# Round ornamental brass padlock with two keys

**Who and why**
- Buyers restoring old chests, cupboards and inner doors want a working lock that suits the furniture. Plain modern padlocks look wrong there.
- The product is a round brass padlock, its face covered in engraved ornament. Two decorative keys hang on the lock.

**Volume and cost**
- 2,000 a year.
- Works cost of €40 at most, keys included.

**Fit**
- It goes on staples already in place, whose eyes are 13 mm inside.
- A 15 mm round gauge must pass between shackle and body when shut, and must enter freely when open.

**Size and feel**
- Shut or open, the lock stays within an 80 mm circle and is at most 22 mm thick (keys and ring aside).
- It weighs 350 to 450 g with its keys, so that it feels solid but does not drag on old staples.
- The keyhole takes up no more than a 10 mm circle of the face.
- No fastener shows on the face, and none can be undone from outside.

**Use**
- Less than one turn of the key opens it, with 0.2 N m at most.
- The key can be taken out only when the lock is shut.
- 10,000 openings, indoors and dry.

**Strength and security**
- Shut, it stays shut and still works after a 1,000 N pull on the shackle, away from the body.
- The same holds for a 500 N push on the shackle in its opening direction.
- At least 12 key patterns. No key opens a lock of another pattern.
- No security standard applies.

The designer's answer:

## A shackle that never leaves the disc

The staple comes first. Its 13 mm eye limits the shackle, and I want to fill most of that eye. A 12 mm rod leaves only 0.5 mm a side to find an old, uneven eye, so I take 7/16 inch rod, 11.1 mm. Strength does not decide this. As a simple beam over 24 mm, 1,000 N gives 6,000 N mm; divided by a section modulus of 135 mm³ that is 45 MPa, which mild steel carries easily.

The usual hoop rises out of the body. Within an 80 mm circle it would use 15 mm for the opening, 11 mm for the rod and about 10 mm to lift free, leaving a body 44 mm high. Instead I cut a notch in a full disc and bridge it with a curved bar, which slides round inside the disc. The bar's centre line has a radius of 25.5 mm, so its channel reaches out to 31.3 mm. With 4.2 mm of brass outside that, the body is 71 mm across.

The notch is 18.8 mm wide at its round foot and widens outward. Along the centre line its mouth spans 45°. The tip needs some hold in the far horn, and its square end must draw clear of the notch wall on the other side. A 60° travel does both: the tip sits 3.7 mm deep when shut, and its inner corner just clears the wall when open. The price of this layout is that short hold.

## Driving the bar both ways

When open, the tip lies level with the notch wall and fingers cannot grip it. A spring latch with a hand-moved shackle is therefore out, and the key must drive the bar both ways. Gear teeth could do it, but they would move the bar from the first degree of key turn, with no time to test the key, and a push on the bar would turn the rotor back.

I use a cam on the rotor and a pin on a steel carrier, riveted to the shackle's tail. For the first 66° of key turn the cam's round back slides past the pin and the shackle stays still, which leaves time to test the key. Then the cam's slot takes the pin and carries it through 60°. The whole key turn is 190°.

When shut, a push on the shackle presses the pin on the round back, straight toward the rotor's axis, so it cannot turn the rotor. The pin sits at a radius of 21.4 mm: 500 × 25.5 / 21.4 = 596 N along the arc. The contact stands 55° off the arc, so the pin feels 596 / cos 55° = about 1,040 N. Its 2 mm tenon has 3.14 mm², which gives 330 MPa in shear. That is why the pin is case-hardened 16MnCr5, soft only at the end that is riveted; I expect about 460 MPa from the hardened root, but this is shear alone: the cam bears 1.1 mm above the carrier, which also bends the tenon. The cam is spring steel of about 45 HRC and the carrier C45, because 10,000 openings rub on these faces; the carrier's hardening isn't in the model yet.

## Telling keys apart in 6.5 mm

Fixed wards would be cheapest, but a bent wire passes them and they give few safe patterns. A pin cylinder needs a plug of about 10 mm, the whole keyhole allowance, with pins and springs above it. Flat levers need only a small rotor, and they are cut from sheet without tooling. My keyhole is a 7.2 mm dish with a notch for the bit, 8.1 mm high in all.

Four brass levers of 1.52 mm share 6.5 mm of depth. A stump bent up from the carrier stands in a pocket in each lever and leaves only when all four gates line up. One is a guard lever, which must not rise; the others rise 3.0°, 5.3° or 7.8°. The choice and order of these levers gives 18 patterns. One step of 2.3° moves a gate 0.90 mm at the pocket's outer wall, 22.5 mm from the pivot. The gate has 0.2 mm of clearance on one side and 0.5 mm on the other, and the carrier has 0.2 mm of play. The widest error that can slip in is thus about 0.7 mm, plus 0.1 mm for the key's play in its hole. That leaves 0.1 mm of a step for cutting errors.

The round hole in the case keeps most keys in while the lock is open. A key cut only for low levers overlaps that hole by just 0.1 mm at its corners, so the guard lever has a hook that lies in the key's notch.

Through the thickness I count 5.6 mm of face, 6.5 mm for levers, 0.6 mm of rotor shoulder, 1.52 mm of cam, 2.28 mm of carrier, 0.5 mm of gaps and 2.0 mm of floor: 19 mm.

## Ornament at 2,000 a year

A solid, straight-sided notched disc of this size would weigh about 550 g. Pressed shells of 1 mm brass would come out well under 350 g. Two thick, hollow castings fall between. Sand castings chased by hand would take perhaps an hour a face, and at about €30 an hour that spends most of the €40. So the ornament goes into the wax die of a lost-wax casting. It must then be open toward the face, and it is at most 0.55 mm deep. The joint face, channel and bores are machined.

The other processes also avoid press tools. Levers, cam and carrier are laser cut. The rotor is turned from free-cutting brass with both journals in one chucking. The shackle is bent from rod, milled, drilled and nickel plated. The keys are lost-wax cast in phosphor bronze, stronger than casting brass, because the stem is only 2.1 × 3.4 mm; then the bit is milled to its code. I buy the 3 × 14 mm dowels, the wave washer and the 25 mm split ring. The washer presses with 15 N, and its friction holds the shackle open.

## Closing it from the back

Three 3 mm brass rivets screw into blind threads in the case and are peened flush in the back, so the face stays clean. Two stand beside the notch. The third needs a boss at the foot of the rim, only 5.4 mm across, because cam and levers take the room.

The carrier, its pin and the shackle are riveted first, in a jig. The cam is soldered to the rotor, and a spring is pinched into each lever. Dowels, rivets and washer go into the case. The rotor and levers follow as one group, then the greased shackle, then the back. The key is tried, and any gate that rubs is eased with a file, before the rivets are peened. Polishing comes last, then the keys and ring.

## Against the brief

**Met:**
- 71 mm across, shut or open, and 19 mm thick.
- 405 g with keys.
- The 11.1 mm shackle enters the 13 mm eye.
- The closed opening passes a 17.6 mm gauge, and the open notch is 18.8 mm at its narrowest.
- The keyhole is 8.1 mm high.
- The key turns 190° and is held while the lock is open.
- There are 18 patterns.
- No fastener shows on the face, and the peened rivets cannot be unscrewed.

**To be tested:**
- The 1,000 N pull. The round bar tends to wedge the halves apart, and only three 3 mm brass rivets hold them together. That it stays shut isn't shown: the loads on the rivets and on the horn round the short hold must be worked out first. Nor can I promise that it is unmarked.
- The 500 N push, at 330 MPa in the tenon. Its bending and the depth of its hardening must be settled before release, with a thicker tenon if it falls short.
- Key torque, which I put at 0.13 N m when greased.
- The 10,000 openings.
- Rejection of neighbouring keys with all play taken up; only 0.1 mm is left on the worse side. If the cutting tolerances add up to more, the gate's 0.5 mm must shrink.

**Not costed:** the €40. Wax-die ornament, laser-cut sheet and bought small parts serve it, but quotes for 2,000 a year have to show it.

Some weak spots stay open. The key's stem begins to yield at about 0.34 N m, so it must not be forced against its stops; the buyer is still to be asked if a warning will do. If the grease dries out, the last part of locking may be stiff, and the riveted body cannot be opened to renew it. The dry torque needs a sum against 0.2 N m, and a lasting grease must be named. The body is unsealed and has no drain. Pliers or a hammer will force it.

design.py (build123d, millimetres) builds the pieces and their assembly, and ends with product, the parts list, where each made piece names the folder of its shop programs. Its other words: bodies: what moves as one, the first standing still; joins: how the copies of a body hold; joints: a tree, each at 0 in the pose drawn; after: joints that move first; holds_by: the pair that keeps a setting, or hand, or load; flexible: thin and springy; stops: copies that meet at the end of a range; followers: pushed along until they touch; springs: their two ends; order: each copy with the way it comes from, and how far; show: about six seconds of the product at work; stands: false if it is held, hung or bolted down; set: formed after fitting; slack: loose by nature, but captive; pushed: stays until it is moved on; in_place: wound, tied or threaded where it sits; yearly: how many are made in a year; spec: the ratings, loads, sizes and flows of such a product.

FILE: design.py
from functools import cache
from math import acos, asin, atan2, cos, degrees, hypot, radians, sin

from build123d import *

# The lock's own frame: x to the right, y toward the notch, z out of the face, z = 0 on the joint.


def polar(r, angle):
    return Vector(r * cos(radians(angle)), r * sin(radians(angle)))


def heading(way):
    return degrees(atan2(way.Y, way.X))


def sunk(hole, head):
    """The depth of a 90 degree countersink."""
    return (head - hole) / 2


# Body
BODY_R, FACE_R, EDGE_R = 35.5, 32.2, 0.6
HALF_T = 9.5  # thickness
BEAD_R, BEAD_H = 34.3, 2  # foot and height of the bead on each half
NOTCH_R, NOTCH_Y, HORN_X, HORN_Y, HORN_END = 9.4, 11.7, 10.1, 31.5, (12.8, 33.2)  # each horn's tip is rounded as far as HORN_END
ROTOR_AT = Vector(0, -13)
ROTOR_HOLE, DISH_D, DISH_H = 6.35, 7.2, 0.3  # the rotor's nose and the key's collar both turn in this hole
BIT_WAY_W, BIT_WAY_Y, BIT_WAY_R = 2.5, -4.5, 0.8  # a notch at the hole's foot lets the bit pass
BEAD_NICKS, BEAD_PITCH = 133, 2.4
LEAF_ROWS, LEAVES, LEAF_PITCH = ((6.4, 32.55), (3.6, 33.3)), 56, 5.6  # rows: height of the floor, radius of the tip

# Chased ornament, right half
FINE, LINE, GROOVE = 0.25, 0.3, 0.55  # width and depth of a punched ring, a gouge mark and an outline
CHASE, GOUGE_R, SCALE_R = 0.4, 4, 2  # depth of the sunk fields; sweep of the gouges
BORDER, HATCH, RIM_PITCH, CORNER_A = 3.2, 2.2, 2.5, 63
BORDER_R = FACE_R - BORDER - GROOVE / 2
RIM_MARKS, NOTCH_MARKS, RIM_TEETH, NOTCH_TEETH = 61, 30, 25, 12
LEAF_OUT = [(2.2, -20.7), (8, -22), (14, -19.8), (20, -13.4), (23, -5), (23.3, 3), (21.4, 11), (16.4, 18)]
LEAF_IN = [LEAF_OUT[-1], (15.7, 8.5), (13.8, 2.2), (9, -2.6), (0, -8.8)]
FISH = [(18.3, 0), (17.4, -6), (14.4, -12), (10.6, -15), (7.2, -14.5), (5.9, -11.6), (7.2, -8.8), (11.5, -6.2), (15.5, -3), (17.9, 0.2)]
FISH_EYES = [(9.6, -11.7, 1.3), (11.9, -9.8, 0.9), (13.5, -8.1, 0.6), (14.8, -6.7, 0.5), (15.9, -5.2, 0.4)]
SCALES_OUT = [(8.9, -17.3), (12.6, -16.1), (16.8, -11.6), (19.5, -4.4), (19.8, 3), (19, 7.5), (18.2, 10.8)]
SCALES_IN = [(16.8, 3.4), (14.9, -0.8), (11.2, -4.4), (6.6, -7.4), (4.8, -10.4), (4.7, -13.6), (5.8, -16.6)]
CROWN = [[(-0.6, -19.4), (0, -22.3), (2.5, -20.6), (2.9, -19), (1.1, -17.4)], [(1.8, -20.7), (5.2, -21.7), (4.7, -18.6), (3.6, -17.4), (2, -19)], [(4.3, -21.5), (8.2, -22), (7.8, -19), (6.8, -17.9), (4.4, -20)]]
STROKES = [(6.8, -24.8, 14, 8), (2.5, -25.1, -50, 1.3), (0.95, -4.3, 35, 2.4), (12.1, 27.6, 120, 3)]  # middle, angle and length
PUNCH_R, SCALLOP_R = 0.52, 1.1

# Shackle: it runs in grease, and so do the carrier and the cam's slot
BAR_D, SHACKLE_R, SHACKLE_PLAY, TIP_CHAMFER = 11.112, 25.5, 0.25, 0.5  # 7/16 inch rod
TIP_A, TAIL_A, THROW = 121, -25, 60  # both ends lie inside the body
CHANNEL_R = BAR_D / 2 + SHACKLE_PLAY
CHANNEL_A = (TAIL_A - THROW + 2, TIP_A - 2)

# Chamber, carrier and drive pin
SHEET, PLATE, PLAY, TRACK_PLAY, OVERRUN = 1.52, 2.28, 0.3, 0.2, 0.7  # brass and steel sheet; OVERRUN: room beyond the locked position
CHAMBER_R, FRONT_H, REAR_H, BLOCK_Y, WALL = 31, 3.9, 5, 0.9, 2.6
GUIDE_R, TRACK_R, TRACK_H = 18.2, 29.7, 7.5  # the carrier's track in the back
BAND_R, WAIST_A, WAIST_SLANT = 24.5, (-130, -42), 20  # the carrier is narrow where it passes the pivot and the lowest rivet
SEAT_Z, SEAT_Y, TONGUE_X = -5.05, 12.5, 20  # the flat on the shackle, and the carrier's tongue on it
STUMP_A, STUMP_W, STUMP_TOP, PAD_W, BEND_R = 203, 5, FRONT_H - PLAY, 3.4, 3.5
STUMP_R = GUIDE_R + TRACK_PLAY + PLATE / 2
BEND_X = STUMP_R + PLATE / 2 + BEND_R
RIVET_AT = [polar(SHACKLE_R, a) for a in (17, -16)]
RIVET_D, RIVET_HOLE, RIVET_HEAD, RIVET_SINK = 2.9, 3, 4.4, 5.6
PIN_A, PIN_D, PIN_H, TENON_D, TENON_HOLE, TENON_HEAD = -54, 4, 2.1, 2, 2.1, 3
EDGE_DISTANCE = 1.5  # from a rivet's centre to the nearest edge, in diameters
PIN_R = GUIDE_R + TRACK_PLAY + EDGE_DISTANCE * TENON_D
PIN_AT = polar(PIN_R, PIN_A)
PIN_SHUT, PIN_OPEN = (polar(PIN_R, a) - ROTOR_AT for a in (PIN_A, PIN_A - THROW))  # from the rotor; when open, the pin is still in the cam's slot

# Cam
KEY_TURN = 190
SLOT_A = heading(PIN_OPEN) + KEY_TURN
DWELL = SLOT_A - heading(PIN_SHUT)  # the key lifts the levers before the cam moves the pin
CAM_R, CAM_HUB, CAM_HORN, CAM_SLOT, CAM_PLAY, CAM_TOP = 13.9, 6.3, 5.2, PIN_D + PLAY, 0.08, -3.2
CAM_SEAT, CAM_SEAT_R = CAM_TOP - SHEET, 5.8
HORN_WAY_R = CAM_R + PLAY  # the room that the cam's horn sweeps
STOP_AT, STOP_R = 10.5, 1.5  # the lug that stops the cam both ways
STOP_A = degrees(asin((CAM_HORN + STOP_R) / STOP_AT))
HEEL_A = SLOT_A + KEY_TURN + 2 * STOP_A - 360

# Rotor
NOSE_D, ROTOR_TOP, ROTOR_END, NECK_D = 6.28, 8.5, -9.1, 5.2
FLANGE_D, FLANGE_Z, FLANGE_TOP, SHOULDER_D, SHOULDER_Z = 12.4, 4.1, 5.3, 10.4, -2.6
JOURNAL_D, JOURNAL_HOLE, FLAT_Y = 8.65, 8.73, 3.4  # an 11/32 inch hole
SLOT_W, SLOT_TOP, PILOT_HOLE = 2.25, 1.8, 4.1
WARD_Y, WARD_Z, WARD_R = -2.85, -5.6, 0.8  # a bridge across the keyway, which stands in the notch at the bit's end and holds the key's tip
MOUTH_X, MOUTH_END, MOUTH_H, MOUTH_R, NIB_Y = -2, -4, 2, 0.4, (-0.9, 0.1)
WASHER_OD, WASHER_ID, WASHER_T, WASHER_FREE, WASHER_GAP, WASHER_BORE = 12.6, 10, 0.2, 1.18, 0.8, 13  # wave washer for bearing 624: 15 N in its gap
WASHER_SEAT = FLANGE_TOP + WASHER_GAP

# Levers and their springs
ARM, LEVER_A = 19, STUMP_A - 90  # from the pivot to the stump, along the stump's way
PIVOT = polar(STUMP_R, STUMP_A) - polar(ARM, LEVER_A)
LEVER_AT = Location(PIVOT, LEVER_A)
POCKET = (ARM - STUMP_W / 2 - OVERRUN, ARM + STUMP_W / 2 + 1)  # the levers clear the stump with all the shackle's play taken up
EYE_R, HEAD_X, HEAD_IN, HEAD_OUT, GATE_PLAY, LEVER_GAP = 3.2, POCKET[1] + 3, -5.5, 6, 0.5, 0.05
GATE_INNER_PLAY = 0.2  # the gate's inner side stops a step that is too high; its outer side leaves room for the key's play, which the springs take up
BELLY_A, BELLY_GAP, BELLY_W, OVERLIFT = -2, NECK_D / 2 + 0.03, 9, 10.5  # at rest the bellies lie on the rotor's neck
HOOK_R, HOOK_A = 5.4, 58
LEDGE_R, LEDGES = 3, [polar(32, -108), Vector(-12, -0.6)]
SLIT_AT, SLIT_L, SLIT_W, LIP_W = Location((19, -11.4), -125), 3, 0.4, 1.4  # the lip beside the slit is pinched onto the spring
STRIP_T, STRIP_W, STRIP_ROOT, STRIP_R, STRIP_A, STRIP_L, PRELOAD = 0.3, 1.3, 1.5, 3, 10, 24, 6  # when free, it is bent so many degrees further
STRIP_ARM = Pos(STRIP_ROOT, STRIP_R) * Rot(0, 0, STRIP_A) * Pos(0, -STRIP_R)  # where the bend ends
STRIP_FOOT = STRIP_ARM * Pos(STRIP_L - 5.5, STRIP_T / 2)

# Dowels and rivets. One dowel is the levers' pivot, the springs bear on the other, and both locate the back
DOWEL_D, DOWEL_L, DOWEL_SLIP, DOWEL_DEEP = 3, 14, 3.03, 8.1  # ISO 8734
DOWELS = [PIVOT, (LEVER_AT * SLIT_AT * STRIP_FOOT * Pos(0, DOWEL_D / 2)).position]
STUD_D, STUD_PITCH, STUD_IN, STUD_HOLE, STUD_HEAD = 3, 0.5, 5.2, 3.2, 4.6  # M3 in the case, peened in the back
STUD_X, STUD_Y, BOSS_R = 12.4, BLOCK_Y + EDGE_DISTANCE * STUD_D, 2.7
STUDS = [Vector(-STUD_X, STUD_Y), Vector(STUD_X, STUD_Y), polar(29.3, -100)]  # two in the solid beside the notch, one in a boss on the rim
TAP_DEEP, CORE_DEEP = STUD_IN + 2 * STUD_PITCH, STUD_IN + 4 * STUD_PITCH

# Key: y from the tip toward the eye, x toward the bit. It turns about its stem, on its collar and its tip
BLADE_T, BLADE_L, STEM_W, TIP_LEAD = 2.1, 18, 3.4, 0.5
STEP_Y = (14.3, 12.2, 9.7, 7.9)  # where each step starts
STEP_W = (3.9, 4.8, 5.3, 5.8)  # the blade's width for a guard, low, middle and high lever; a little narrow, to pass the keyhole
CODES = [(a, 0, b, c) for a in (1, 2, 3) for b in (1, 2, 3) for c in range(b, 4)]  # locks differ by the order of their levers
CODE = (2, 0, 1, 3)
BIT_END, END_NOTCH = 2.8, (1.3, 1.7)
BAND_D, BAND_L = 6.25, 1.4  # the collar's first rib is ground round
COLLAR_R, RIB_R, RIB_PITCH, RIBS = 2.3, 0.62, 1.85, 4
TRUNK = [(26.5, 2.4, 2.1), (29, 3.6, 2.5), (32, 4.2, 2.7), (35.5, 2.8, 2.3), (39.2, 2.9, 1.8)]  # y, half width, half depth
WING_AT, WING_R, WING_W, WING_T, BAR = Vector(4.7, 32), 5.5, 2.4, 3.8, (2.8, 4.6)
KNOBS = [(6.2, 37.2, 2), (5.6, 26.7, 2), (3.8, 43.2, 1.45), (3.6, 41.2, 1.35), (3.7, 39.2, 1.55), (0, 47.1, 1.6)]
BEADS = [(0, 28.8, 1.6), (0, 31.8, 1.9), (0, 34.6, 1.6), (0, 37.2, 1.5), (2.2, 30.4, 1.45), (2.3, 33.2, 1.45), (1.25, 36, 1.15), (1.3, 38.3, 1.2)]
OVAL_Y, OVAL, OVAL_RIM, OVAL_T = 42.8, (3.4, 4.1), (1, 2.1), 1.6
EYE_Y, KEY_EYE, EYE_T, WINDOW = 55, (4.9, 5.8), 2.2, [(-3.2, 55), (0, 49.3), (3.2, 55)]

# Split ring
RING_D, RING_WIRE, RING_STEP = 25, 1.25, 40

LOCK = Pos(0, 0, BODY_R) * Rot(0, 30, 0) * Rot(90, 0, 0)
RING_AT = Pos(24.4, -0.2, 50.2) * Rot(0, -7, 0) * Rot(-1, 0, 0) * Rot(0, 0, 110)
KEY_HANG = 53.5  # where the ring passes through the eye
KEY_POSES = [((35.1, -3.4, 51.8), -17, -19, 19), ((32.1, 8.5, 50.9), -22, 11, -96)]  # eye, swing to the side, swing to the back, twist
KEY_AT = [Pos(eye) * Rot(0, side, 0) * Rot(back, 0, 0) * Rot(0, 0, twist) * Rot(90, 0, 0) * Pos(0, -KEY_HANG) for eye, side, back, twist in KEY_POSES]

# The guard lever stands in the middle of the key's notch, clear of the steps beside it
GUARD_Z = ROTOR_TOP - BLADE_L + (STEP_Y[1] + STEP_Y[2]) / 2
LEVERS_AT = [LOCK * LEVER_AT * Pos(0, 0, GUARD_Z + k * (SHEET + LEVER_GAP)) for k in (1, 0, -1, -2)]


def lift(width):
    """The angle by which a step of the key turns its lever: a corner of the step bears as the stump enters, from either side."""
    rise = hypot(width - STEM_W / 2, BLADE_T / 2) - BELLY_GAP
    way = ROTOR_AT - PIVOT
    slant = radians(heading(way) - BELLY_A)
    return round(degrees(slant - acos(cos(slant) + rise / way.length)), 1)


LIFTS = [0, *map(lift, STEP_W[1:])]  # the key's notch passes the guard lever, which a blank would lift out of line


def along(curve, count, start=0.0, end=1.0):
    """Evenly spaced places on a curve, x pointing to its left."""
    steps = [start + (end - start) * k / (count - 1) for k in range(count)]
    return [Location(curve @ t, heading(curve % t) + 90) for t in steps]


def vee(width, r=0):
    """The section that a chisel cuts into the plane z = 0, at x = r."""
    return Plane.XZ * Pos(r, 0) * Polygon((-0.7 * width, 0.4 * width), (0, -width), (0.7 * width, 0.4 * width), align=None, mode=Mode.PRIVATE)


def punch(r, width=LINE, arc=360):
    """A V-groove round the origin, symmetric about y."""
    return Rot(0, 0, 90 - arc / 2) * revolve(vee(width, r), Axis.Z, arc)


def mark(length, r=GOUGE_R):
    """The short curved cut of a gouge, along x."""
    return Pos(0, -r) * punch(r, LINE, degrees(length / r))


def groove(line):
    return sweep(along(line, 2)[0] * vee(GROOVE), line)


def recess(outline, shrink=0.5):
    """A sunk field with sloping walls."""
    floor = Pos(0, 0, -CHASE) * scale(outline.face(), shrink, about=outline.face().center())
    return loft([Pos(0, 0, 0.02) * outline.face(), floor], ruled=True)


def notch_edge(inset):
    """The right side of the notch, so far into the face."""
    centre, r = Vector(0, NOTCH_Y), NOTCH_R + inset
    bottom = Edge.make_three_point_arc(*[centre + polar(r, a) for a in (-90, -45, 0)])
    return Wire([bottom, Edge.make_line((r, NOTCH_Y), (HORN_X + inset, HORN_Y))])


def both_sides(cuts):
    return cuts + [cut.mirror(Plane.YZ) for cut in cuts]


@cache
def border():
    """The cuts of the hatched border and of the groove inside it."""
    corner = polar(BORDER_R, CORNER_A)
    hatch, short = Rot(0, 0, 180) * mark(HATCH), mark(HATCH - 0.3)
    cuts = [place * hatch for place in PolarLocations(FACE_R - 1.8, RIM_MARKS, RIM_PITCH / 2 - 90, RIM_PITCH * RIM_MARKS)]
    cuts += [place * short for place in along(notch_edge(1.65), NOTCH_MARKS, 0.015, 0.87)]
    return both_sides(cuts + [groove(Edge.make_line((NOTCH_R + BORDER, NOTCH_Y), corner))]) + [
        Rot(0, 0, 180) * punch(BORDER_R, GROOVE, 180 + 2 * CORNER_A),
        Pos(0, NOTCH_Y) * Rot(0, 0, 180) * punch(NOTCH_R + BORDER, GROOVE - 0.05, 184)]


@cache
def ornament():
    """Saw teeth, a leaf edged with punched rings, and two fish among scales."""
    outer, inner, fish, scales_out, scales_in = (Spline(*points).edge() for points in (LEAF_OUT, LEAF_IN, FISH, SCALES_OUT, SCALES_IN))
    with BuildSketch() as tooth:
        with BuildLine():
            ThreePointArc((0.1, 1.4), (-1, 0.3), (-2.6, -0.1))
            ThreePointArc((-2.6, -0.1), (-1.2, -0.75), (0.1, -0.85))
            Line((0.1, -0.85), (0.1, 1.4))
        make_face()
    rows = [  # a cut, and the places where it stands
        (recess(tooth.sketch), PolarLocations(BORDER_R, RIM_TEETH, -87, 147.5)),
        (recess(Polygon((0.1, -0.8), (0.1, 0.8), (-1.3, 0), align=None)), along(notch_edge(BORDER), NOTCH_TEETH, 0.03, 0.78)),
        (recess(Polygon((-0.1, -1.3), (1.8, 0), (-0.1, 1.3), align=None)), along(inner, 9, 0.17, 0.9)),
        (Pos(0.95, 0) * Cone(SCALLOP_R - CHASE, SCALLOP_R + CHASE, 2 * CHASE), along(outer, 12, 0.15, 0.9)),
        (Pos(-1.3, 0) * punch(PUNCH_R, FINE), along(outer, 29, 0.01, 1) + along(inner, 17, 0, 0.92)),
        (Rot(0, 0, 180) * mark(2.2, SCALE_R), along(scales_out, 19)),
        (Rot(0, 0, 180) * mark(1.5, SCALE_R), along(scales_in, 14)),
        (Pos(-1, 0) * mark(0.8), along(fish, 17, 0.19, 0.82)),
    ]
    cuts = [place * cut for cut, places in rows for place in places]
    cuts += [groove(line) for line in (outer, inner, fish.trim(0, 0.55), fish.trim(0.55, 1))]
    cuts += [Pos(x, y) * punch(r, FINE) for x, y, r in FISH_EYES]
    cuts += [Location((x, y), angle + 180) * mark(length, FACE_R) for x, y, angle, length in STROKES]
    cuts += [recess(Polygon(*points, align=None), 0.75) for points in CROWN]
    return border() + both_sides(cuts) + [Pos(0, -7.1) * punch(PUNCH_R, FINE)]


@cache
def chamber():
    """The room for the works. Its end wall stops the open carrier"""
    with BuildSketch() as room:
        Circle(CHAMBER_R)
        with BuildSketch(mode=Mode.SUBTRACT):
            Circle(GUIDE_R)
            Rectangle(BODY_R, BODY_R, align=Align.MIN)
            with Locations((0, BLOCK_Y)):
                Rectangle(2 * BODY_R, BODY_R, align=(Align.CENTER, Align.MAX), mode=Mode.SUBTRACT)
            with Locations(Rot(0, 0, STUMP_A - THROW) * Pos(0, -PAD_W)):
                Rectangle(BODY_R, BODY_R, align=(Align.MIN, Align.MAX))
            with Locations((0, NOTCH_Y)):
                Circle(NOTCH_R + WALL)
            with Locations(STUDS[-1]):
                Circle(BOSS_R)
        fillet(room.vertices(), 0.8)
    return room.sketch


def waist(r, start, end):
    """All that lies outside the radius r between two angles, with slanting ends."""
    with BuildSketch() as area:
        Polygon((0, 0), polar(r, start), polar(BODY_R, start - WAIST_SLANT), polar(2 * BODY_R, (start + end) / 2), polar(BODY_R, end + WAIST_SLANT), polar(r, end), align=None)
        Circle(r, mode=Mode.SUBTRACT)
    return area.sketch


def half_body(depth, stock):
    """What both halves share: rim, notch, chamber and channel. Stock is left on the joint and in the channel."""
    with BuildPart() as body:
        with BuildSketch(Plane.XZ) as section:
            with BuildLine():
                Polyline((FACE_R, HALF_T), (0, HALF_T), (0, -stock), (BODY_R, -stock), (BODY_R, BEAD_H - 1.2))
                RadiusArc((BODY_R, BEAD_H - 1.2), (BEAD_R, BEAD_H), -1.2)
                Line((BEAD_R, BEAD_H), (FACE_R, HALF_T))
            make_face()
        revolve(axis=Axis.Z)
        with BuildSketch() as notch:
            side = notch_edge(0)
            with BuildLine():
                add(side)
                TangentArc(side @ 1, HORN_END, tangent=side % 1)
                Polyline(HORN_END, (HORN_END[0], BODY_R + 1), (0, BODY_R + 1), side @ 0)
            make_face()
            mirror(about=Plane.YZ)
        extrude(amount=HALF_T, both=True, mode=Mode.SUBTRACT)
        fillet(body.faces().sort_by(Axis.Z)[-1].edges(), EDGE_R)
        with BuildSketch(Plane.XY.offset(-stock)):
            add(chamber())
        extrude(amount=depth + stock, mode=Mode.SUBTRACT)
        with BuildSketch(Plane.XZ.rotated((0, 0, CHANNEL_A[0]))):
            with Locations((SHACKLE_R, -stock)):
                Circle(CHANNEL_R - stock)
        revolve(axis=Axis.Z, revolution_arc=CHANNEL_A[1] - CHANNEL_A[0], mode=Mode.SUBTRACT)
        for end in CHANNEL_A:
            with Locations(Rot(0, 0, end) * Pos(SHACKLE_R, 0, -stock) * Rot(90, 0, 0)):
                Sphere(CHANNEL_R - stock, mode=Mode.SUBTRACT)
    return body.part


def chasing(pattern):
    """All that is cut into the outside of a half: the face's pattern, nicks in the bead, and two rows of leaves round the rim."""
    def round_rim(cut, r, count, pitch):
        return [place * cut for place in PolarLocations(r, count, -90 - pitch * (count - 1) / 2, pitch * count)]

    nick = Pos(0, 0, BEAD_H - 1.2) * Rot(0, -35, 0) * extrude(Polygon((-0.2, 0), (0.4, -0.4), (0.4, 0.4), align=None), 1.8, both=True)
    cuts = round_rim(nick, BODY_R - 0.05, BEAD_NICKS, BEAD_PITCH)
    for row, (z, r) in enumerate(LEAF_ROWS):  # open toward the face
        leaf = Pos(0, 0, z) * extrude(Polygon((0, 0), (0.8, -1.6), (0.8, 1.6), align=None), HALF_T)
        cuts += round_rim(leaf, r, LEAVES - row, LEAF_PITCH)
    return cuts + [Pos(0, 0, HALF_T) * cut for cut in pattern]


def make_case(stock=0):
    with BuildPart() as case:
        add(half_body(FRONT_H, stock))
        with Locations(ROTOR_AT + (0, 0, HALF_T - DISH_H / 2)):
            Cone(DISH_D / 2 - 2 * DISH_H, DISH_D / 2, DISH_H, mode=Mode.SUBTRACT)
        if not stock:
            with Locations(ROTOR_AT):
                Cylinder(ROTOR_HOLE / 2, 2 * HALF_T, mode=Mode.SUBTRACT)
                Cylinder(WASHER_BORE / 2, 2 * WASHER_SEAT, mode=Mode.SUBTRACT)
            with BuildSketch(Plane(ROTOR_AT)):
                RectangleRounded(BIT_WAY_W, -BIT_WAY_Y, BIT_WAY_R, align=(Align.CENTER, Align.MAX))
            extrude(amount=HALF_T, mode=Mode.SUBTRACT)
            with Locations(*DOWELS):  # blind holes for dowels and rivets
                Cylinder(DOWEL_D / 2, 2 * DOWEL_DEEP, mode=Mode.SUBTRACT)
            with Locations(*STUDS):
                Cylinder(STUD_D / 2, 2 * TAP_DEEP, mode=Mode.SUBTRACT)
                Cylinder((STUD_D - STUD_PITCH) / 2, 2 * CORE_DEEP, mode=Mode.SUBTRACT)
    return case.part - chasing(ornament())

def make_back(stock=0):
    with BuildPart() as back:
        add(half_body(REAR_H, stock).mirror(Plane.XY))
        with BuildSketch(Plane.XY.offset(stock)):  # the carrier's track
            add(chamber())
            with Locations((TONGUE_X - PLAY, 0)):
                Rectangle(BODY_R, SEAT_Y + OVERRUN, align=Align.MIN)
            Circle(TRACK_R, mode=Mode.INTERSECT)
            Circle(GUIDE_R, mode=Mode.SUBTRACT)
            add(waist(BAND_R + TRACK_PLAY, WAIST_A[0] + 3, WAIST_A[1] - THROW - 2), mode=Mode.SUBTRACT)
        extrude(amount=-TRACK_H - stock, mode=Mode.SUBTRACT)
        with BuildSketch(Plane.XY.offset(-REAR_H)):  # two ledges behind the levers, and the cam's stop
            with Locations(*LEDGES):
                Circle(LEDGE_R)
            with Locations(ROTOR_AT + polar(STOP_AT, SLOT_A + STOP_A) + (0, STOP_R)):
                SlotCenterToCenter(2 * STOP_R, 2 * STOP_R, 90)
            Circle(CHAMBER_R + 1, mode=Mode.INTERSECT)
        extrude(amount=REAR_H + SHOULDER_Z)
        with BuildSketch(Plane.XY.offset(-REAR_H)):  # the cam's seat
            with Locations(ROTOR_AT):
                Circle(CAM_SEAT_R)
            Circle(GUIDE_R, mode=Mode.INTERSECT)
        extrude(amount=REAR_H + CAM_SEAT + stock)
        if not stock:
            with Locations(ROTOR_AT):
                Cylinder(JOURNAL_HOLE / 2, 2 * HALF_T, mode=Mode.SUBTRACT)
            with BuildSketch():  # the lowest rivet's boss is milled back where the cam's horn passes
                with Locations(ROTOR_AT):
                    Circle(HORN_WAY_R)
                with Locations(STUDS[-1]):
                    Circle(BOSS_R + PLAY, mode=Mode.INTERSECT)
            extrude(amount=-REAR_H, mode=Mode.SUBTRACT)
            with Locations(*DOWELS):
                Cylinder(DOWEL_SLIP / 2, 2 * DOWEL_DEEP, mode=Mode.SUBTRACT)
            with Locations(*[Location(p + (0, 0, -HALF_T), (180, 0, 0)) for p in STUDS]):
                CounterSinkHole(STUD_HOLE / 2, STUD_HEAD / 2, HALF_T, 90)
    marks = [Rot(0, 180, 0) * cut for cut in chasing(border())]
    return back.part - [cut for cut in marks if (cut.center() - STUDS[-1] + (0, 0, HALF_T)).length > BOSS_R]


def make_shackle():
    with BuildPart() as shackle:
        with BuildSketch(Plane.XZ.rotated((0, 0, TAIL_A))):
            with Locations((SHACKLE_R, 0)):
                Circle(BAR_D / 2)
        revolve(axis=Axis.Z, revolution_arc=TIP_A - TAIL_A)
        chamfer([f.edge() for f in shackle.faces().filter_by(GeomType.PLANE)], TIP_CHAMFER)
        with Locations((0, SEAT_Y, SEAT_Z)):  # seat and rivet holes
            Box(BODY_R, BODY_R, BAR_D, align=(Align.MIN, Align.MAX, Align.MAX), mode=Mode.SUBTRACT)
        with Locations(*[p + (0, 0, BAR_D / 2) for p in RIVET_AT]):
            CounterSinkHole(RIVET_HOLE / 2, RIVET_SINK / 2, BAR_D, 90)
    return shackle.part


def carrier_plate(tab_x=BEND_X):
    """The carrier in the flat, with the stump's tab running in to tab_x"""
    root, relief, shoulder, end = BEND_X + 0.6, STUMP_W / 2 + PLATE, BLOCK_Y - OVERRUN, SEAT_Y - TRACK_PLAY
    with BuildSketch() as plate:
        Circle(TRACK_R - TRACK_PLAY)
        Circle(GUIDE_R + TRACK_PLAY, mode=Mode.SUBTRACT)
        add(waist(BAND_R, *WAIST_A), mode=Mode.SUBTRACT)
        Polygon((-BODY_R, shoulder), (TONGUE_X, shoulder), (TONGUE_X, end), (BODY_R, end), (BODY_R, BODY_R), (-BODY_R, BODY_R), align=None, mode=Mode.SUBTRACT)
        with Locations(Rot(0, 0, STUMP_A)):
            Polygon((0, relief), (0, -BODY_R), (BODY_R, -BODY_R), (BODY_R, -PAD_W), (root, -PAD_W), (root, relief), align=None, mode=Mode.SUBTRACT)
        fillet(plate.vertices(), 0.6)
        with Locations(Rot(0, 0, STUMP_A) * Pos(tab_x, 0)):
            Rectangle(root + 1 - tab_x, STUMP_W, align=(Align.MIN, Align.CENTER))
    return plate.sketch


def make_carrier():
    with BuildPart() as carrier:
        with BuildSketch(Plane.XY.offset(SEAT_Z)):
            add(carrier_plate())
        extrude(amount=-PLATE)
        with BuildSketch(Plane.XZ.rotated((0, 0, STUMP_A))):  # the stump
            with Locations((BEND_X, SEAT_Z + BEND_R)):
                Circle(BEND_R + PLATE)
                Circle(BEND_R, mode=Mode.SUBTRACT)
                Rectangle(10, 10, align=Align.MAX, mode=Mode.INTERSECT)
            with Locations((STUMP_R, STUMP_TOP)):
                Rectangle(PLATE, STUMP_TOP - SEAT_Z - BEND_R, align=(Align.CENTER, Align.MAX))
        extrude(amount=STUMP_W / 2, both=True)
        for places, hole, head in ((RIVET_AT, RIVET_HOLE, RIVET_HEAD), ([PIN_AT], TENON_HOLE, TENON_HEAD)):
            with Locations(*[Location(p + (0, 0, SEAT_Z - PLATE), (180, 0, 0)) for p in places]):
                CounterSinkHole(hole / 2, head / 2, PLATE, 90)
    return carrier.part


def turned(outline):
    """A piece turned about z; its outline runs from the axis and back to it."""
    with BuildPart() as piece:
        with BuildSketch(Plane.XZ):
            Polygon((0, outline[0][1]), *outline, (0, outline[-1][1]), align=None)
        revolve(axis=Axis.Z)
    return piece.part


RIVET_TOP = BAR_D / 2 - sunk(RIVET_HEAD, RIVET_SINK) - SEAT_Z
RIVET_CONE, TENON_CONE, STUD_CONE = sunk(RIVET_D, RIVET_HEAD), sunk(TENON_D, TENON_HEAD), sunk(STUD_D, STUD_HEAD)
RIVET = [(RIVET_HEAD / 2, -PLATE), (RIVET_D / 2, RIVET_CONE - PLATE), (RIVET_D / 2, RIVET_TOP - RIVET_CONE), (RIVET_HEAD / 2, RIVET_TOP)]
PIN = [(TENON_HEAD / 2, -PLATE), (TENON_D / 2, TENON_CONE - PLATE), (TENON_D / 2, 0), (PIN_D / 2, 0), (PIN_D / 2, PIN_H)]
STUD = [(STUD_HEAD / 2, -HALF_T), (STUD_D / 2, STUD_CONE - HALF_T), (STUD_D / 2, STUD_IN - 0.4), (STUD_D / 2 - 0.4, STUD_IN)]
ROTOR = [(JOURNAL_D / 2 - 0.4, ROTOR_END), (JOURNAL_D / 2, ROTOR_END + 0.4), (JOURNAL_D / 2, CAM_TOP), (SHOULDER_D / 2, CAM_TOP), (SHOULDER_D / 2, SHOULDER_Z),
         (NECK_D / 2, SHOULDER_Z), (NECK_D / 2, FLANGE_Z), (FLANGE_D / 2, FLANGE_Z), (FLANGE_D / 2, FLANGE_TOP),
         (NOSE_D / 2, FLANGE_TOP), (NOSE_D / 2, ROTOR_TOP - 0.2), (NOSE_D / 2 - 0.2, ROTOR_TOP)]


def make_carrier_rivet():
    return turned(RIVET)


def make_drive_pin():
    return turned(PIN)


def make_case_rivet():
    return turned(STUD)


def make_dowel():
    with BuildPart() as dowel:
        Cylinder(DOWEL_D / 2, DOWEL_L)
        chamfer(dowel.edges().filter_by(GeomType.CIRCLE), 0.3)
    return dowel.part


def make_rotor():
    with BuildPart() as rotor:
        add(turned(ROTOR))
        with BuildSketch(Plane.XZ.offset(-SLOT_TOP)):  # the key's slot, as far as the ward
            with Locations((0, WARD_Z)):
                RectangleRounded(SLOT_W, 2 * HALF_T, WARD_R, align=(Align.CENTER, Align.MIN))
        extrude(amount=FLANGE_D, mode=Mode.SUBTRACT)
        with Locations((0, WARD_Y)):
            Box(SLOT_W, FLANGE_D, 2 * HALF_T, align=(Align.CENTER, Align.MAX, Align.CENTER), mode=Mode.SUBTRACT)
        with Locations((0, 0, WARD_Z + WARD_R)):
            Cylinder(PILOT_HOLE / 2, HALF_T, align=(Align.CENTER, Align.CENTER, Align.MAX), mode=Mode.SUBTRACT)
        with Locations((0, FLAT_Y, CAM_TOP)):  # the flat that drives the cam
            Box(FLANGE_D, FLANGE_D, HALF_T, align=(Align.CENTER, Align.MIN, Align.MAX), mode=Mode.SUBTRACT)
        with BuildSketch(Plane.XY.offset(ROTOR_TOP)):
            for low, high in ((NIB_Y[1], SLOT_TOP), (MOUTH_END, NIB_Y[0])):
                with Locations((MOUTH_X, low)):
                    RectangleRounded(-MOUTH_X, high - low, MOUTH_R, align=Align.MIN)
        extrude(amount=-MOUTH_H, mode=Mode.SUBTRACT)
    return rotor.part


def make_wave_washer():
    """Drawn at its free height. Its friction holds the rotor, and through the cam the open shackle"""
    wave = (WASHER_FREE - WASHER_T) / 2
    rims = [Edge.make_spline([polar(d / 2, a) + (0, 0, wave * cos(radians(3 * a)) - WASHER_T / 2) for a in range(0, 360, 10)], periodic=True) for d in (WASHER_ID, WASHER_OD)]
    with BuildPart() as washer:
        extrude(Face.make_surface_from_curves(*rims), amount=WASHER_T, dir=(0, 0, 1))
    return washer.part


def make_cam():
    """Its round back holds the drive pin out until the slot comes round. It is soldered on the rotor, against the shoulder"""
    horn, heel = ([(Rot(0, 0, a) * Pos(x, y)).position for x in (0, 3 * CAM_R)] for a, y in ((SLOT_A, CAM_HORN), (HEEL_A, -CAM_HORN)))
    with BuildPart() as cam:
        with BuildSketch() as outline:
            Polygon(*heel, *horn[::-1], align=None)
            with BuildSketch(mode=Mode.INTERSECT):
                Circle(CAM_R)
                Rectangle(CAM_R, CAM_R, SLOT_A, align=Align.MIN, mode=Mode.INTERSECT)
                Circle(PIN_SHUT.length - PIN_D / 2 - 0.05)
            Circle(CAM_HUB)
            with Locations(Rot(0, 0, SLOT_A) * Pos(PIN_R + ROTOR_AT.Y - PLAY + CAM_R / 2, 0)):
                SlotCenterToCenter(CAM_R, CAM_SLOT, mode=Mode.SUBTRACT)
            fillet([v for v in outline.vertices() if Vector(v).length > STOP_AT], 0.3)
            with BuildSketch(mode=Mode.SUBTRACT):
                Circle(JOURNAL_D / 2 + CAM_PLAY)
                with Locations((0, FLAT_Y + CAM_PLAY)):
                    Rectangle(CAM_R, CAM_R, align=(Align.CENTER, Align.MIN), mode=Mode.SUBTRACT)
        extrude(amount=SHEET)
    return cam.part


def lever_outline(height):
    """x runs from the pivot to the stump. The gate comes into the stump's way when the lever is lifted by its step"""
    rotor = LEVER_AT.inverse() * Location(ROTOR_AT, BELLY_A)
    belly = [(rotor * Pos(-BELLY_GAP, side * BELLY_W / 2)).position for side in (-1, 1)]
    mouth = [(SLIT_AT * Pos(0, y)).position for y in (-LIP_W - 1, LIP_W)]
    gate_r = hypot(STUMP_R + PLATE / 2, STUMP_W / 2) + GATE_PLAY
    inner_r = STUMP_R - PLATE / 2 - GATE_INNER_PLAY
    with BuildSketch() as lever:
        Polygon(polar(EYE_R, 215), *belly, *mouth, (HEAD_X, HEAD_IN), (HEAD_X, HEAD_OUT - 1.5), (POCKET[1], HEAD_OUT), (POCKET[0] - 2, HEAD_OUT), (0, EYE_R), align=None)
        fillet([v for v in lever.vertices() if v.X > 1], 0.6)
        Circle(EYE_R)
        if not height:  # the guard lever hooks over the neck, into the key's notch: the key comes out only when the lock is shut
            with BuildSketch(), Locations(rotor):
                Polygon(polar(BELLY_GAP, 180), (0, 0), polar(HOOK_R, HOOK_A), polar(HOOK_R, 95), polar(HOOK_R + 2, 135), align=None)
                Circle(BELLY_GAP, mode=Mode.SUBTRACT)
        with BuildSketch(mode=Mode.SUBTRACT):  # pocket: its inner end meets the stump at OVERLIFT
            Circle(POCKET[1])
            Circle(POCKET[0], mode=Mode.SUBTRACT)
            inner = [(Rot(0, 0, -OVERLIFT) * Pos(x, -PLATE / 2)).position for x in (ARM / 2, HEAD_X)]
            Polygon(*inner, (HEAD_X, HEAD_OUT), (ARM / 2, HEAD_OUT), align=None, mode=Mode.INTERSECT)
            with Locations((ARM, -STUMP_R)):
                Circle(gate_r, mode=Mode.INTERSECT)
        with BuildSketch(mode=Mode.SUBTRACT), Locations(Rot(0, 0, -LIFTS[height]) * Pos(ARM, -STUMP_R)):  # gate, flared for the returning stump
            Circle(gate_r)
            Polygon((0, 0), polar(gate_r, 78), polar(gate_r + 1, 70), align=None)
            Circle(inner_r, mode=Mode.SUBTRACT)
            Polygon(polar(inner_r, 74), polar(inner_r - 1, 62), polar(gate_r, 72), align=None)
            Rectangle(ARM, 2 * ARM, align=Align.MIN, mode=Mode.INTERSECT)
        with Locations(SLIT_AT * Pos(-SLIT_L, -STRIP_T / 2)):
            Rectangle(SLIT_L + 1, SLIT_W, align=Align.MIN, mode=Mode.SUBTRACT)
    return lever.sketch


def make_lever(height):
    with BuildPart() as lever:
        with BuildSketch():
            add(lever_outline(height))
            Circle(DOWEL_SLIP / 2, mode=Mode.SUBTRACT)
        extrude(amount=SHEET / 2, both=True)
    return lever.part


def make_guard_lever():
    return make_lever(0)


def make_low_lever():
    return make_lever(1)


def make_middle_lever():
    return make_lever(2)


def make_high_lever():
    return make_lever(3)


def make_lever_spring():
    """A flat strip, from the bottom of the lever's slit to past the dowel that it bears on"""
    with BuildPart() as spring:
        with BuildLine() as path:
            root = Line((-SLIT_L, 0), (STRIP_ROOT, 0))
            bend = JernArc(root @ 1, root % 1, STRIP_R, STRIP_A)
            PolarLine(bend @ 1, STRIP_L, STRIP_A)
        with BuildSketch(Plane.YZ.offset(-SLIT_L)):
            Rectangle(STRIP_T, STRIP_W)
        sweep(path=path.wire())
    return spring.part


def blade_outline(code):
    edge = STEM_W / 2
    points = [(edge, BLADE_L + 1), (-edge, BLADE_L + 1), (-edge, 0), (edge - TIP_LEAD, 0), (edge, TIP_LEAD)]
    points += [(edge, BIT_END + END_NOTCH[1]), (edge + END_NOTCH[0], BIT_END + END_NOTCH[1]), (edge + END_NOTCH[0], BIT_END)]
    for height, bottom, top in zip(code[::-1], (BIT_END, *STEP_Y[::-1]), STEP_Y[::-1]):
        points += [(STEP_W[height] - edge, bottom), (STEP_W[height] - edge, top)]
    return points + [(edge, STEP_Y[0])]


def make_key(stock=0):
    """With stock it is the casting: thicker in blade and collar, and with its bit uncut."""
    with BuildPart() as wing:
        with BuildSketch(Plane.XZ.rotated((0, 0, -85))):
            with Locations((WING_R, 0)):
                RectangleRounded(WING_W, WING_T, WING_W / 2 - 0.1)
        revolve(axis=Axis.Z, revolution_arc=165)
        with BuildSketch(Plane.YZ.offset(-2.5)):  # cross bar
            RectangleRounded(*BAR, 0.8)
        extrude(amount=WING_R + 3.8)
        for side in (1, -1):  # scrolls from the trunk's widest part to the knobs
            with BuildSketch(Plane((-1.1, 0, 0), x_dir=(0, 0, 1), z_dir=(0.45, side, 0))):
                Ellipse(1.7, 1.2)
            extrude(amount=5.6)
    with BuildPart() as key:
        for y, wide, deep in TRUNK:
            with BuildSketch(Plane.XZ.offset(-y)):
                Ellipse(wide, deep)
        loft()
        with BuildSketch() as collar:
            with Locations((0, BLADE_L)):
                Rectangle(BAND_D / 2 + stock, BAND_L, align=Align.MIN)
                Rectangle(COLLAR_R, BAND_L + RIBS * RIB_PITCH + 0.3, align=Align.MIN)
            with Locations(*[(COLLAR_R, BLADE_L + BAND_L + 0.3 + (k + 0.5) * RIB_PITCH) for k in range(RIBS)]):
                Circle(RIB_R)
        revolve(axis=Axis.Y)
        with Locations(Pos(WING_AT), Rot(0, 180, 0) * Pos(WING_AT)):
            add(wing.part)
        for x, y, r in KNOBS:
            with Locations((x, y), (-x, y)):
                Sphere(r)
        for x, y, r in BEADS:
            with Locations(*{(sx * x, y, sz * 1.3) for sx in (1, -1) for sz in (1, -1)}):
                Sphere(r, rotation=(0, 90, 90))
        with BuildSketch(Plane((0, OVAL_Y, 0))) as oval:  # a sunk oval with a raised rim and a rib
            Ellipse(*OVAL)
        extrude(amount=OVAL_T / 2, both=True)
        with BuildSketch(Plane.XZ.offset(-OVAL_Y)):
            with Locations((OVAL[0], 0)):
                Ellipse(*OVAL_RIM)
        sweep(path=oval.sketch.wire())
        with BuildSketch(Plane.YZ.shift_origin((0, OVAL_Y, 0))):
            Ellipse(OVAL[1] - 1.2, 2.4)
        extrude(amount=0.65, both=True)
        with BuildSketch() as eye:
            with Locations((0, EYE_Y)):
                Ellipse(*KEY_EYE)
            Polygon((-1.6, 46.6), (1.6, 46.6), (4.2, 52.1), (-4.2, 52.1), align=None)
            with BuildSketch(mode=Mode.SUBTRACT) as window:
                Polygon(*WINDOW, align=None)
                fillet(window.vertices(), 0.5)
        extrude(amount=EYE_T / 2, both=True)
        with BuildSketch():
            Polygon(*blade_outline(CODE), align=None)
            if stock:
                with Locations((STEM_W / 2 + END_NOTCH[0], BIT_END)):
                    Rectangle(STEP_W[-1] - STEM_W - END_NOTCH[0] + stock, STEP_Y[0] - BIT_END, align=Align.MIN)
                with Locations((0, STEP_Y[-1])):
                    Rectangle(STEM_W, STEP_Y[0] - STEP_Y[-1], align=Align.MIN)
        extrude(amount=BLADE_T / 2 + stock, both=True)
    return key.part


def make_split_ring():
    mean, pitch = (RING_D - RING_WIRE) / 2, RING_WIRE + 0.02
    with BuildPart() as ring:
        for turn, start in ((-0.5, RING_STEP / 2 + 2), (0.5, RING_STEP / 2)):
            with BuildSketch(Plane.XZ.rotated((0, 0, start))):
                with Locations((mean, turn * pitch)):
                    Circle(RING_WIRE / 2)
            revolve(axis=Axis.Z, revolution_arc=358 - RING_STEP)
        for k in range(7):  # the wire steps from the lower turn up to the upper one
            with BuildSketch(Plane.XZ.rotated((0, 0, (k / 6 - 0.5) * RING_STEP))):
                with Locations((mean, ((k / 6) ** 2 * (3 - k / 3) - 0.5) * pitch)):
                    Circle(RING_WIRE / 2)
        loft()
    return ring.part


if __name__ == "__main__":
    stud, dowel, spring, rivet, key = make_case_rivet(), make_dowel(), make_lever_spring(), make_carrier_rivet(), make_key()
    assembly = Compound(children=[
        LOCK * make_case(),  # Case-1
        LOCK * make_back(),  # Back-1
        *[LOCK * Pos(p) * stud for p in STUDS],  # Case rivet
        *[LOCK * Pos(p) * dowel for p in DOWELS],  # Dowel
        LOCK * make_shackle(),  # Shackle-1
        LOCK * make_carrier(),  # Carrier-1
        *[LOCK * Pos(p + (0, 0, SEAT_Z)) * rivet for p in RIVET_AT],  # Carrier rivet
        LOCK * Pos(PIN_AT + (0, 0, SEAT_Z)) * make_drive_pin(),  # Drive pin-1
        LOCK * Pos(ROTOR_AT + (0, 0, FLANGE_TOP + WASHER_GAP / 2)) * make_wave_washer(),  # Wave washer-1
        LOCK * Pos(ROTOR_AT) * make_rotor(),  # Rotor-1
        LOCK * Pos(ROTOR_AT + (0, 0, CAM_SEAT)) * make_cam(),  # Cam-1
        LEVERS_AT[0] * make_middle_lever(),  # Middle lever-1
        LEVERS_AT[1] * make_guard_lever(),  # Guard lever-1
        LEVERS_AT[2] * make_low_lever(),  # Low lever-1
        LEVERS_AT[3] * make_high_lever(),  # High lever-1
        *[place * SLIT_AT * spring for place in LEVERS_AT],  # Lever spring
        *[place * key for place in KEY_AT],  # Key
        RING_AT * make_split_ring(),  # Split ring-1
    ])


def spot(point, frame=LOCK):
    return list((frame * Pos(point)).position)


def thread(male, at, start, end):
    return {"male": male, "d": STUD_D, "pitch": STUD_PITCH, "from": [at.X, at.Y, start], "to": [at.X, at.Y, end]}


FRONT, REAR = [0, -1, 0], [0, 1, 0]
LEVER_NAMES = ["Guard lever", "Low lever", "Middle lever", "High lever"]
LEVERS = {f"lever {k + 1}": f"{LEVER_NAMES[height]}-1" for k, height in enumerate(CODE)}
SPRINGS = [f"Lever spring-{k + 1}" for k in range(len(LEVERS))]
CASE_RIVETS = [f"Case rivet-{k + 1}" for k in range(len(STUDS))]
KEY_IN = {name: LIFTS[height] for name, height in zip(LEVERS, CODE)}
KEY_OUT = dict.fromkeys(LEVERS, 0)

BRASS = {"material": "brass C260", "finish": "brass"}  # half hard
CAST = {"material": "brass CC754S", "finish": "brass"}

product = {
    "name": "Round engraved brass padlock",
    "yearly": 2000,
    "pieces": {
        "Case": {"folder": "case", **CAST, "threads": [thread(False, p, 0, TAP_DEEP) for p in STUDS]},
        "Back": {"folder": "back", **CAST},
        "Case rivet": {"folder": "case_rivet", **BRASS, "set": True, "threads": [thread(True, Vector(), 0, STUD_IN)]},
        "Dowel": {"bought": "hardened dowel pin 3 m6 x 14, steel, ISO 8734", "material": "hardened steel, 60 HRC", "finish": "ground steel", "grams": 0.8},
        "Shackle": {"folder": "shackle", "material": "mild steel S235", "finish": "nickel"},
        "Carrier": {"folder": "carrier", "material": "steel C45", "finish": "zinc steel"},
        "Carrier rivet": {"folder": "carrier_rivet", "material": "cold-heading steel C10C", "finish": "zinc steel", "set": True},
        "Drive pin": {"folder": "drive_pin", "material": "case-hardening steel 16MnCr5", "finish": "zinc steel", "set": True},  # case-hardened where the cam rubs, soft at its riveted end
        "Rotor": {"folder": "rotor", "material": "brass C360", "finish": "brass"},
        "Wave washer": {"bought": "wave spring washer for bearing 624, 12.6 x 10 x 0.2, 15 N", "material": "spring steel", "finish": "bright steel", "grams": 0.07, "flexible": True},
        "Cam": {"folder": "cam", "material": "spring steel", "finish": "tin"},  # hardened and tempered strip, 45 HRC; tinned to take the solder
        **{name: {"folder": name.lower().replace(" ", "_"), **BRASS} for name in LEVER_NAMES},
        "Lever spring": {"folder": "lever_spring", "material": "spring steel", "finish": "bright steel", "flexible": True},
        "Key": {"folder": "key", "material": "phosphor bronze", "finish": "bronze"},  # stronger and tougher than casting brass, for the sake of the stem
        "Split ring": {"bought": "split key ring 25, round wire 1.25", "material": "spring steel", "finish": "nickel", "grams": 1.4},
    },
    "bodies": {
        "frame": ["Case-1", "Back-1", *CASE_RIVETS, "Dowel-1", "Dowel-2", "Wave washer-1"],
        "shackle": ["Shackle-1", "Carrier-1", "Carrier rivet-1", "Carrier rivet-2", "Drive pin-1"],
        "rotor": ["Rotor-1", "Cam-1"],
        "ring": ["Split ring-1", "Key-2"],
        "front key": ["Key-1"],
        **{name: [copy, spring] for (name, copy), spring in zip(LEVERS.items(), SPRINGS)},
    },
    "joins": [
        *[[rivet, "Back-1", "stake"] for rivet in CASE_RIVETS],
        *[[f"Dowel-{k}", "Case-1", "press"] for k in (1, 2)],
        ["Cam-1", "Rotor-1", "solder"],  # soft solder fills the play; the flat carries the torque
        ["Split ring-1", "Key-2", "linked"],
        ["Drive pin-1", "Carrier-1", "stake"],
        *[[f"Carrier rivet-{k}", other, "stake"] for k in (1, 2) for other in ("Carrier-1", "Shackle-1")],
        *[[spring, copy, "crimp"] for copy, spring in zip(LEVERS.values(), SPRINGS)],
    ],
    "joints": [
        *[{"name": name, "type": "hinge", "on": "frame", "moves": name, "at": spot(PIVOT), "axis": FRONT, "range": [0, OVERLIFT]} for name in LEVERS],
        {"name": "key turn", "type": "hinge", "on": "frame", "moves": "rotor", "at": spot(ROTOR_AT), "axis": REAR, "range": [0, KEY_TURN], "after": KEY_IN, "holds_by": ["Wave washer-1", "Rotor-1"]},
        {"name": "shackle", "type": "hinge", "on": "frame", "moves": "shackle", "at": spot((0, 0)), "axis": REAR, "range": [0, THROW]},  # when locked it has a degree or two of play each way
        # Ring and keys swing every way, and can be wound apart
        {"name": "ring", "type": "hinge", "on": "frame", "moves": "ring", "at": list(RING_AT.position), "axis": REAR, "slack": True},
        {"name": "front key", "type": "hinge", "on": "ring", "moves": "front key", "at": spot((0, KEY_HANG + 0.6), KEY_AT[0]), "axis": list(KEY_AT[0].z_axis.direction), "slack": True},
    ],
    "followers": [{"joint": "shackle", "between": ["Drive pin-1", "Cam-1"], "pushed": True}],
    "stops": [
        *[{"joint": name, "at": at, "between": [copy, other]} for name, copy in LEVERS.items() for at, other in ((0, "Rotor-1"), (OVERLIFT, "Carrier-1"))],
        *[{"joint": "key turn", "at": at, "between": ["Cam-1", "Back-1"]} for at in (0, KEY_TURN)],
    ],
    "springs": [{"copy": spring, "from": [name, spot((-SLIT_L, 0), place * SLIT_AT)], "to": ["frame", spot(STRIP_FOOT.position, place * SLIT_AT)]} for name, spring, place in zip(LEVERS, SPRINGS, LEVERS_AT)],
    "order": [
        {"put": ["Case-1"]},
        {"put": ["Dowel-1", "Dowel-2"], "from": REAR, "travel": 20},
        {"put": CASE_RIVETS, "from": REAR, "travel": 20},
        {"put": ["Wave washer-1"], "from": REAR, "travel": 20},
        {"group": "works", "steps": [  # the levers are laid against the rotor's neck, and all go down the pivot together
            {"put": ["Rotor-1"]},
            {"put": ["Cam-1"], "from": REAR, "travel": 15},
            *[step for (name, copy), spring in zip(LEVERS.items(), SPRINGS) for step in (
                {"group": name, "steps": [{"put": [copy]}, {"put": [spring], "from": list((LEVERS_AT[0] * SLIT_AT).x_axis.direction), "travel": 6}]},
                {"put": ["@" + name], "from": list((LOCK * Rot(0, 0, 130)).x_axis.direction), "travel": 25})]]},
        {"put": ["@works"], "from": REAR, "travel": 30},
        {"group": "bolt", "steps": [  # riveted in a jig that holds the stump on its circle
            {"put": ["Carrier-1"]},
            {"put": ["Drive pin-1"], "from": FRONT, "travel": 8},
            {"put": ["Shackle-1"], "from": FRONT, "travel": 20},
            {"put": ["Carrier rivet-1", "Carrier rivet-2"], "from": FRONT, "travel": 20}]},
        {"put": ["@bolt"], "from": REAR, "travel": 25},
        {"put": ["Back-1"], "from": REAR, "travel": 25},
        {"put": ["Key-1"], "from": FRONT, "travel": 40},
        {"put": ["Key-2"], "from": REAR, "travel": 40},
        {"put": ["Split ring-1"], "in_place": "wound"},
    ],
    "show": [
        {"move": {"key turn": round(DWELL), **KEY_IN}, "seconds": 0.8, "steady": True},
        {"move": {"key turn": 120}, "seconds": 0.8, "steady": True},
        {"move": {"key turn": KEY_TURN, **KEY_OUT}, "seconds": 1, "steady": True},
        {"move": {"front key": 8}, "seconds": 0.4},
        {"move": {"front key": 0}, "seconds": 0.4},
        {"move": {"key turn": 120, **KEY_IN}, "seconds": 1, "steady": True},
        {"move": {"key turn": round(DWELL) - 10}, "seconds": 0.8, "steady": True},
        {"move": {"key turn": 0, **KEY_OUT}, "seconds": 0.8, "steady": True},
    ],
    "stands": False,
    "spec": {"grams": 405, "loads": [{"on": "Shackle-1", "newtons": 1000, "way": list(LOCK.y_axis.direction), "at": spot((0, SHACKLE_R - BAR_D / 2))},
                                     {"on": "Shackle-1", "newtons": 500, "way": list(LOCK.x_axis.direction), "at": spot((0, SHACKLE_R))}],
             "work": [{"drive": "key turn", "by": "finger", "out": "shackle", "travel": THROW}]},
}
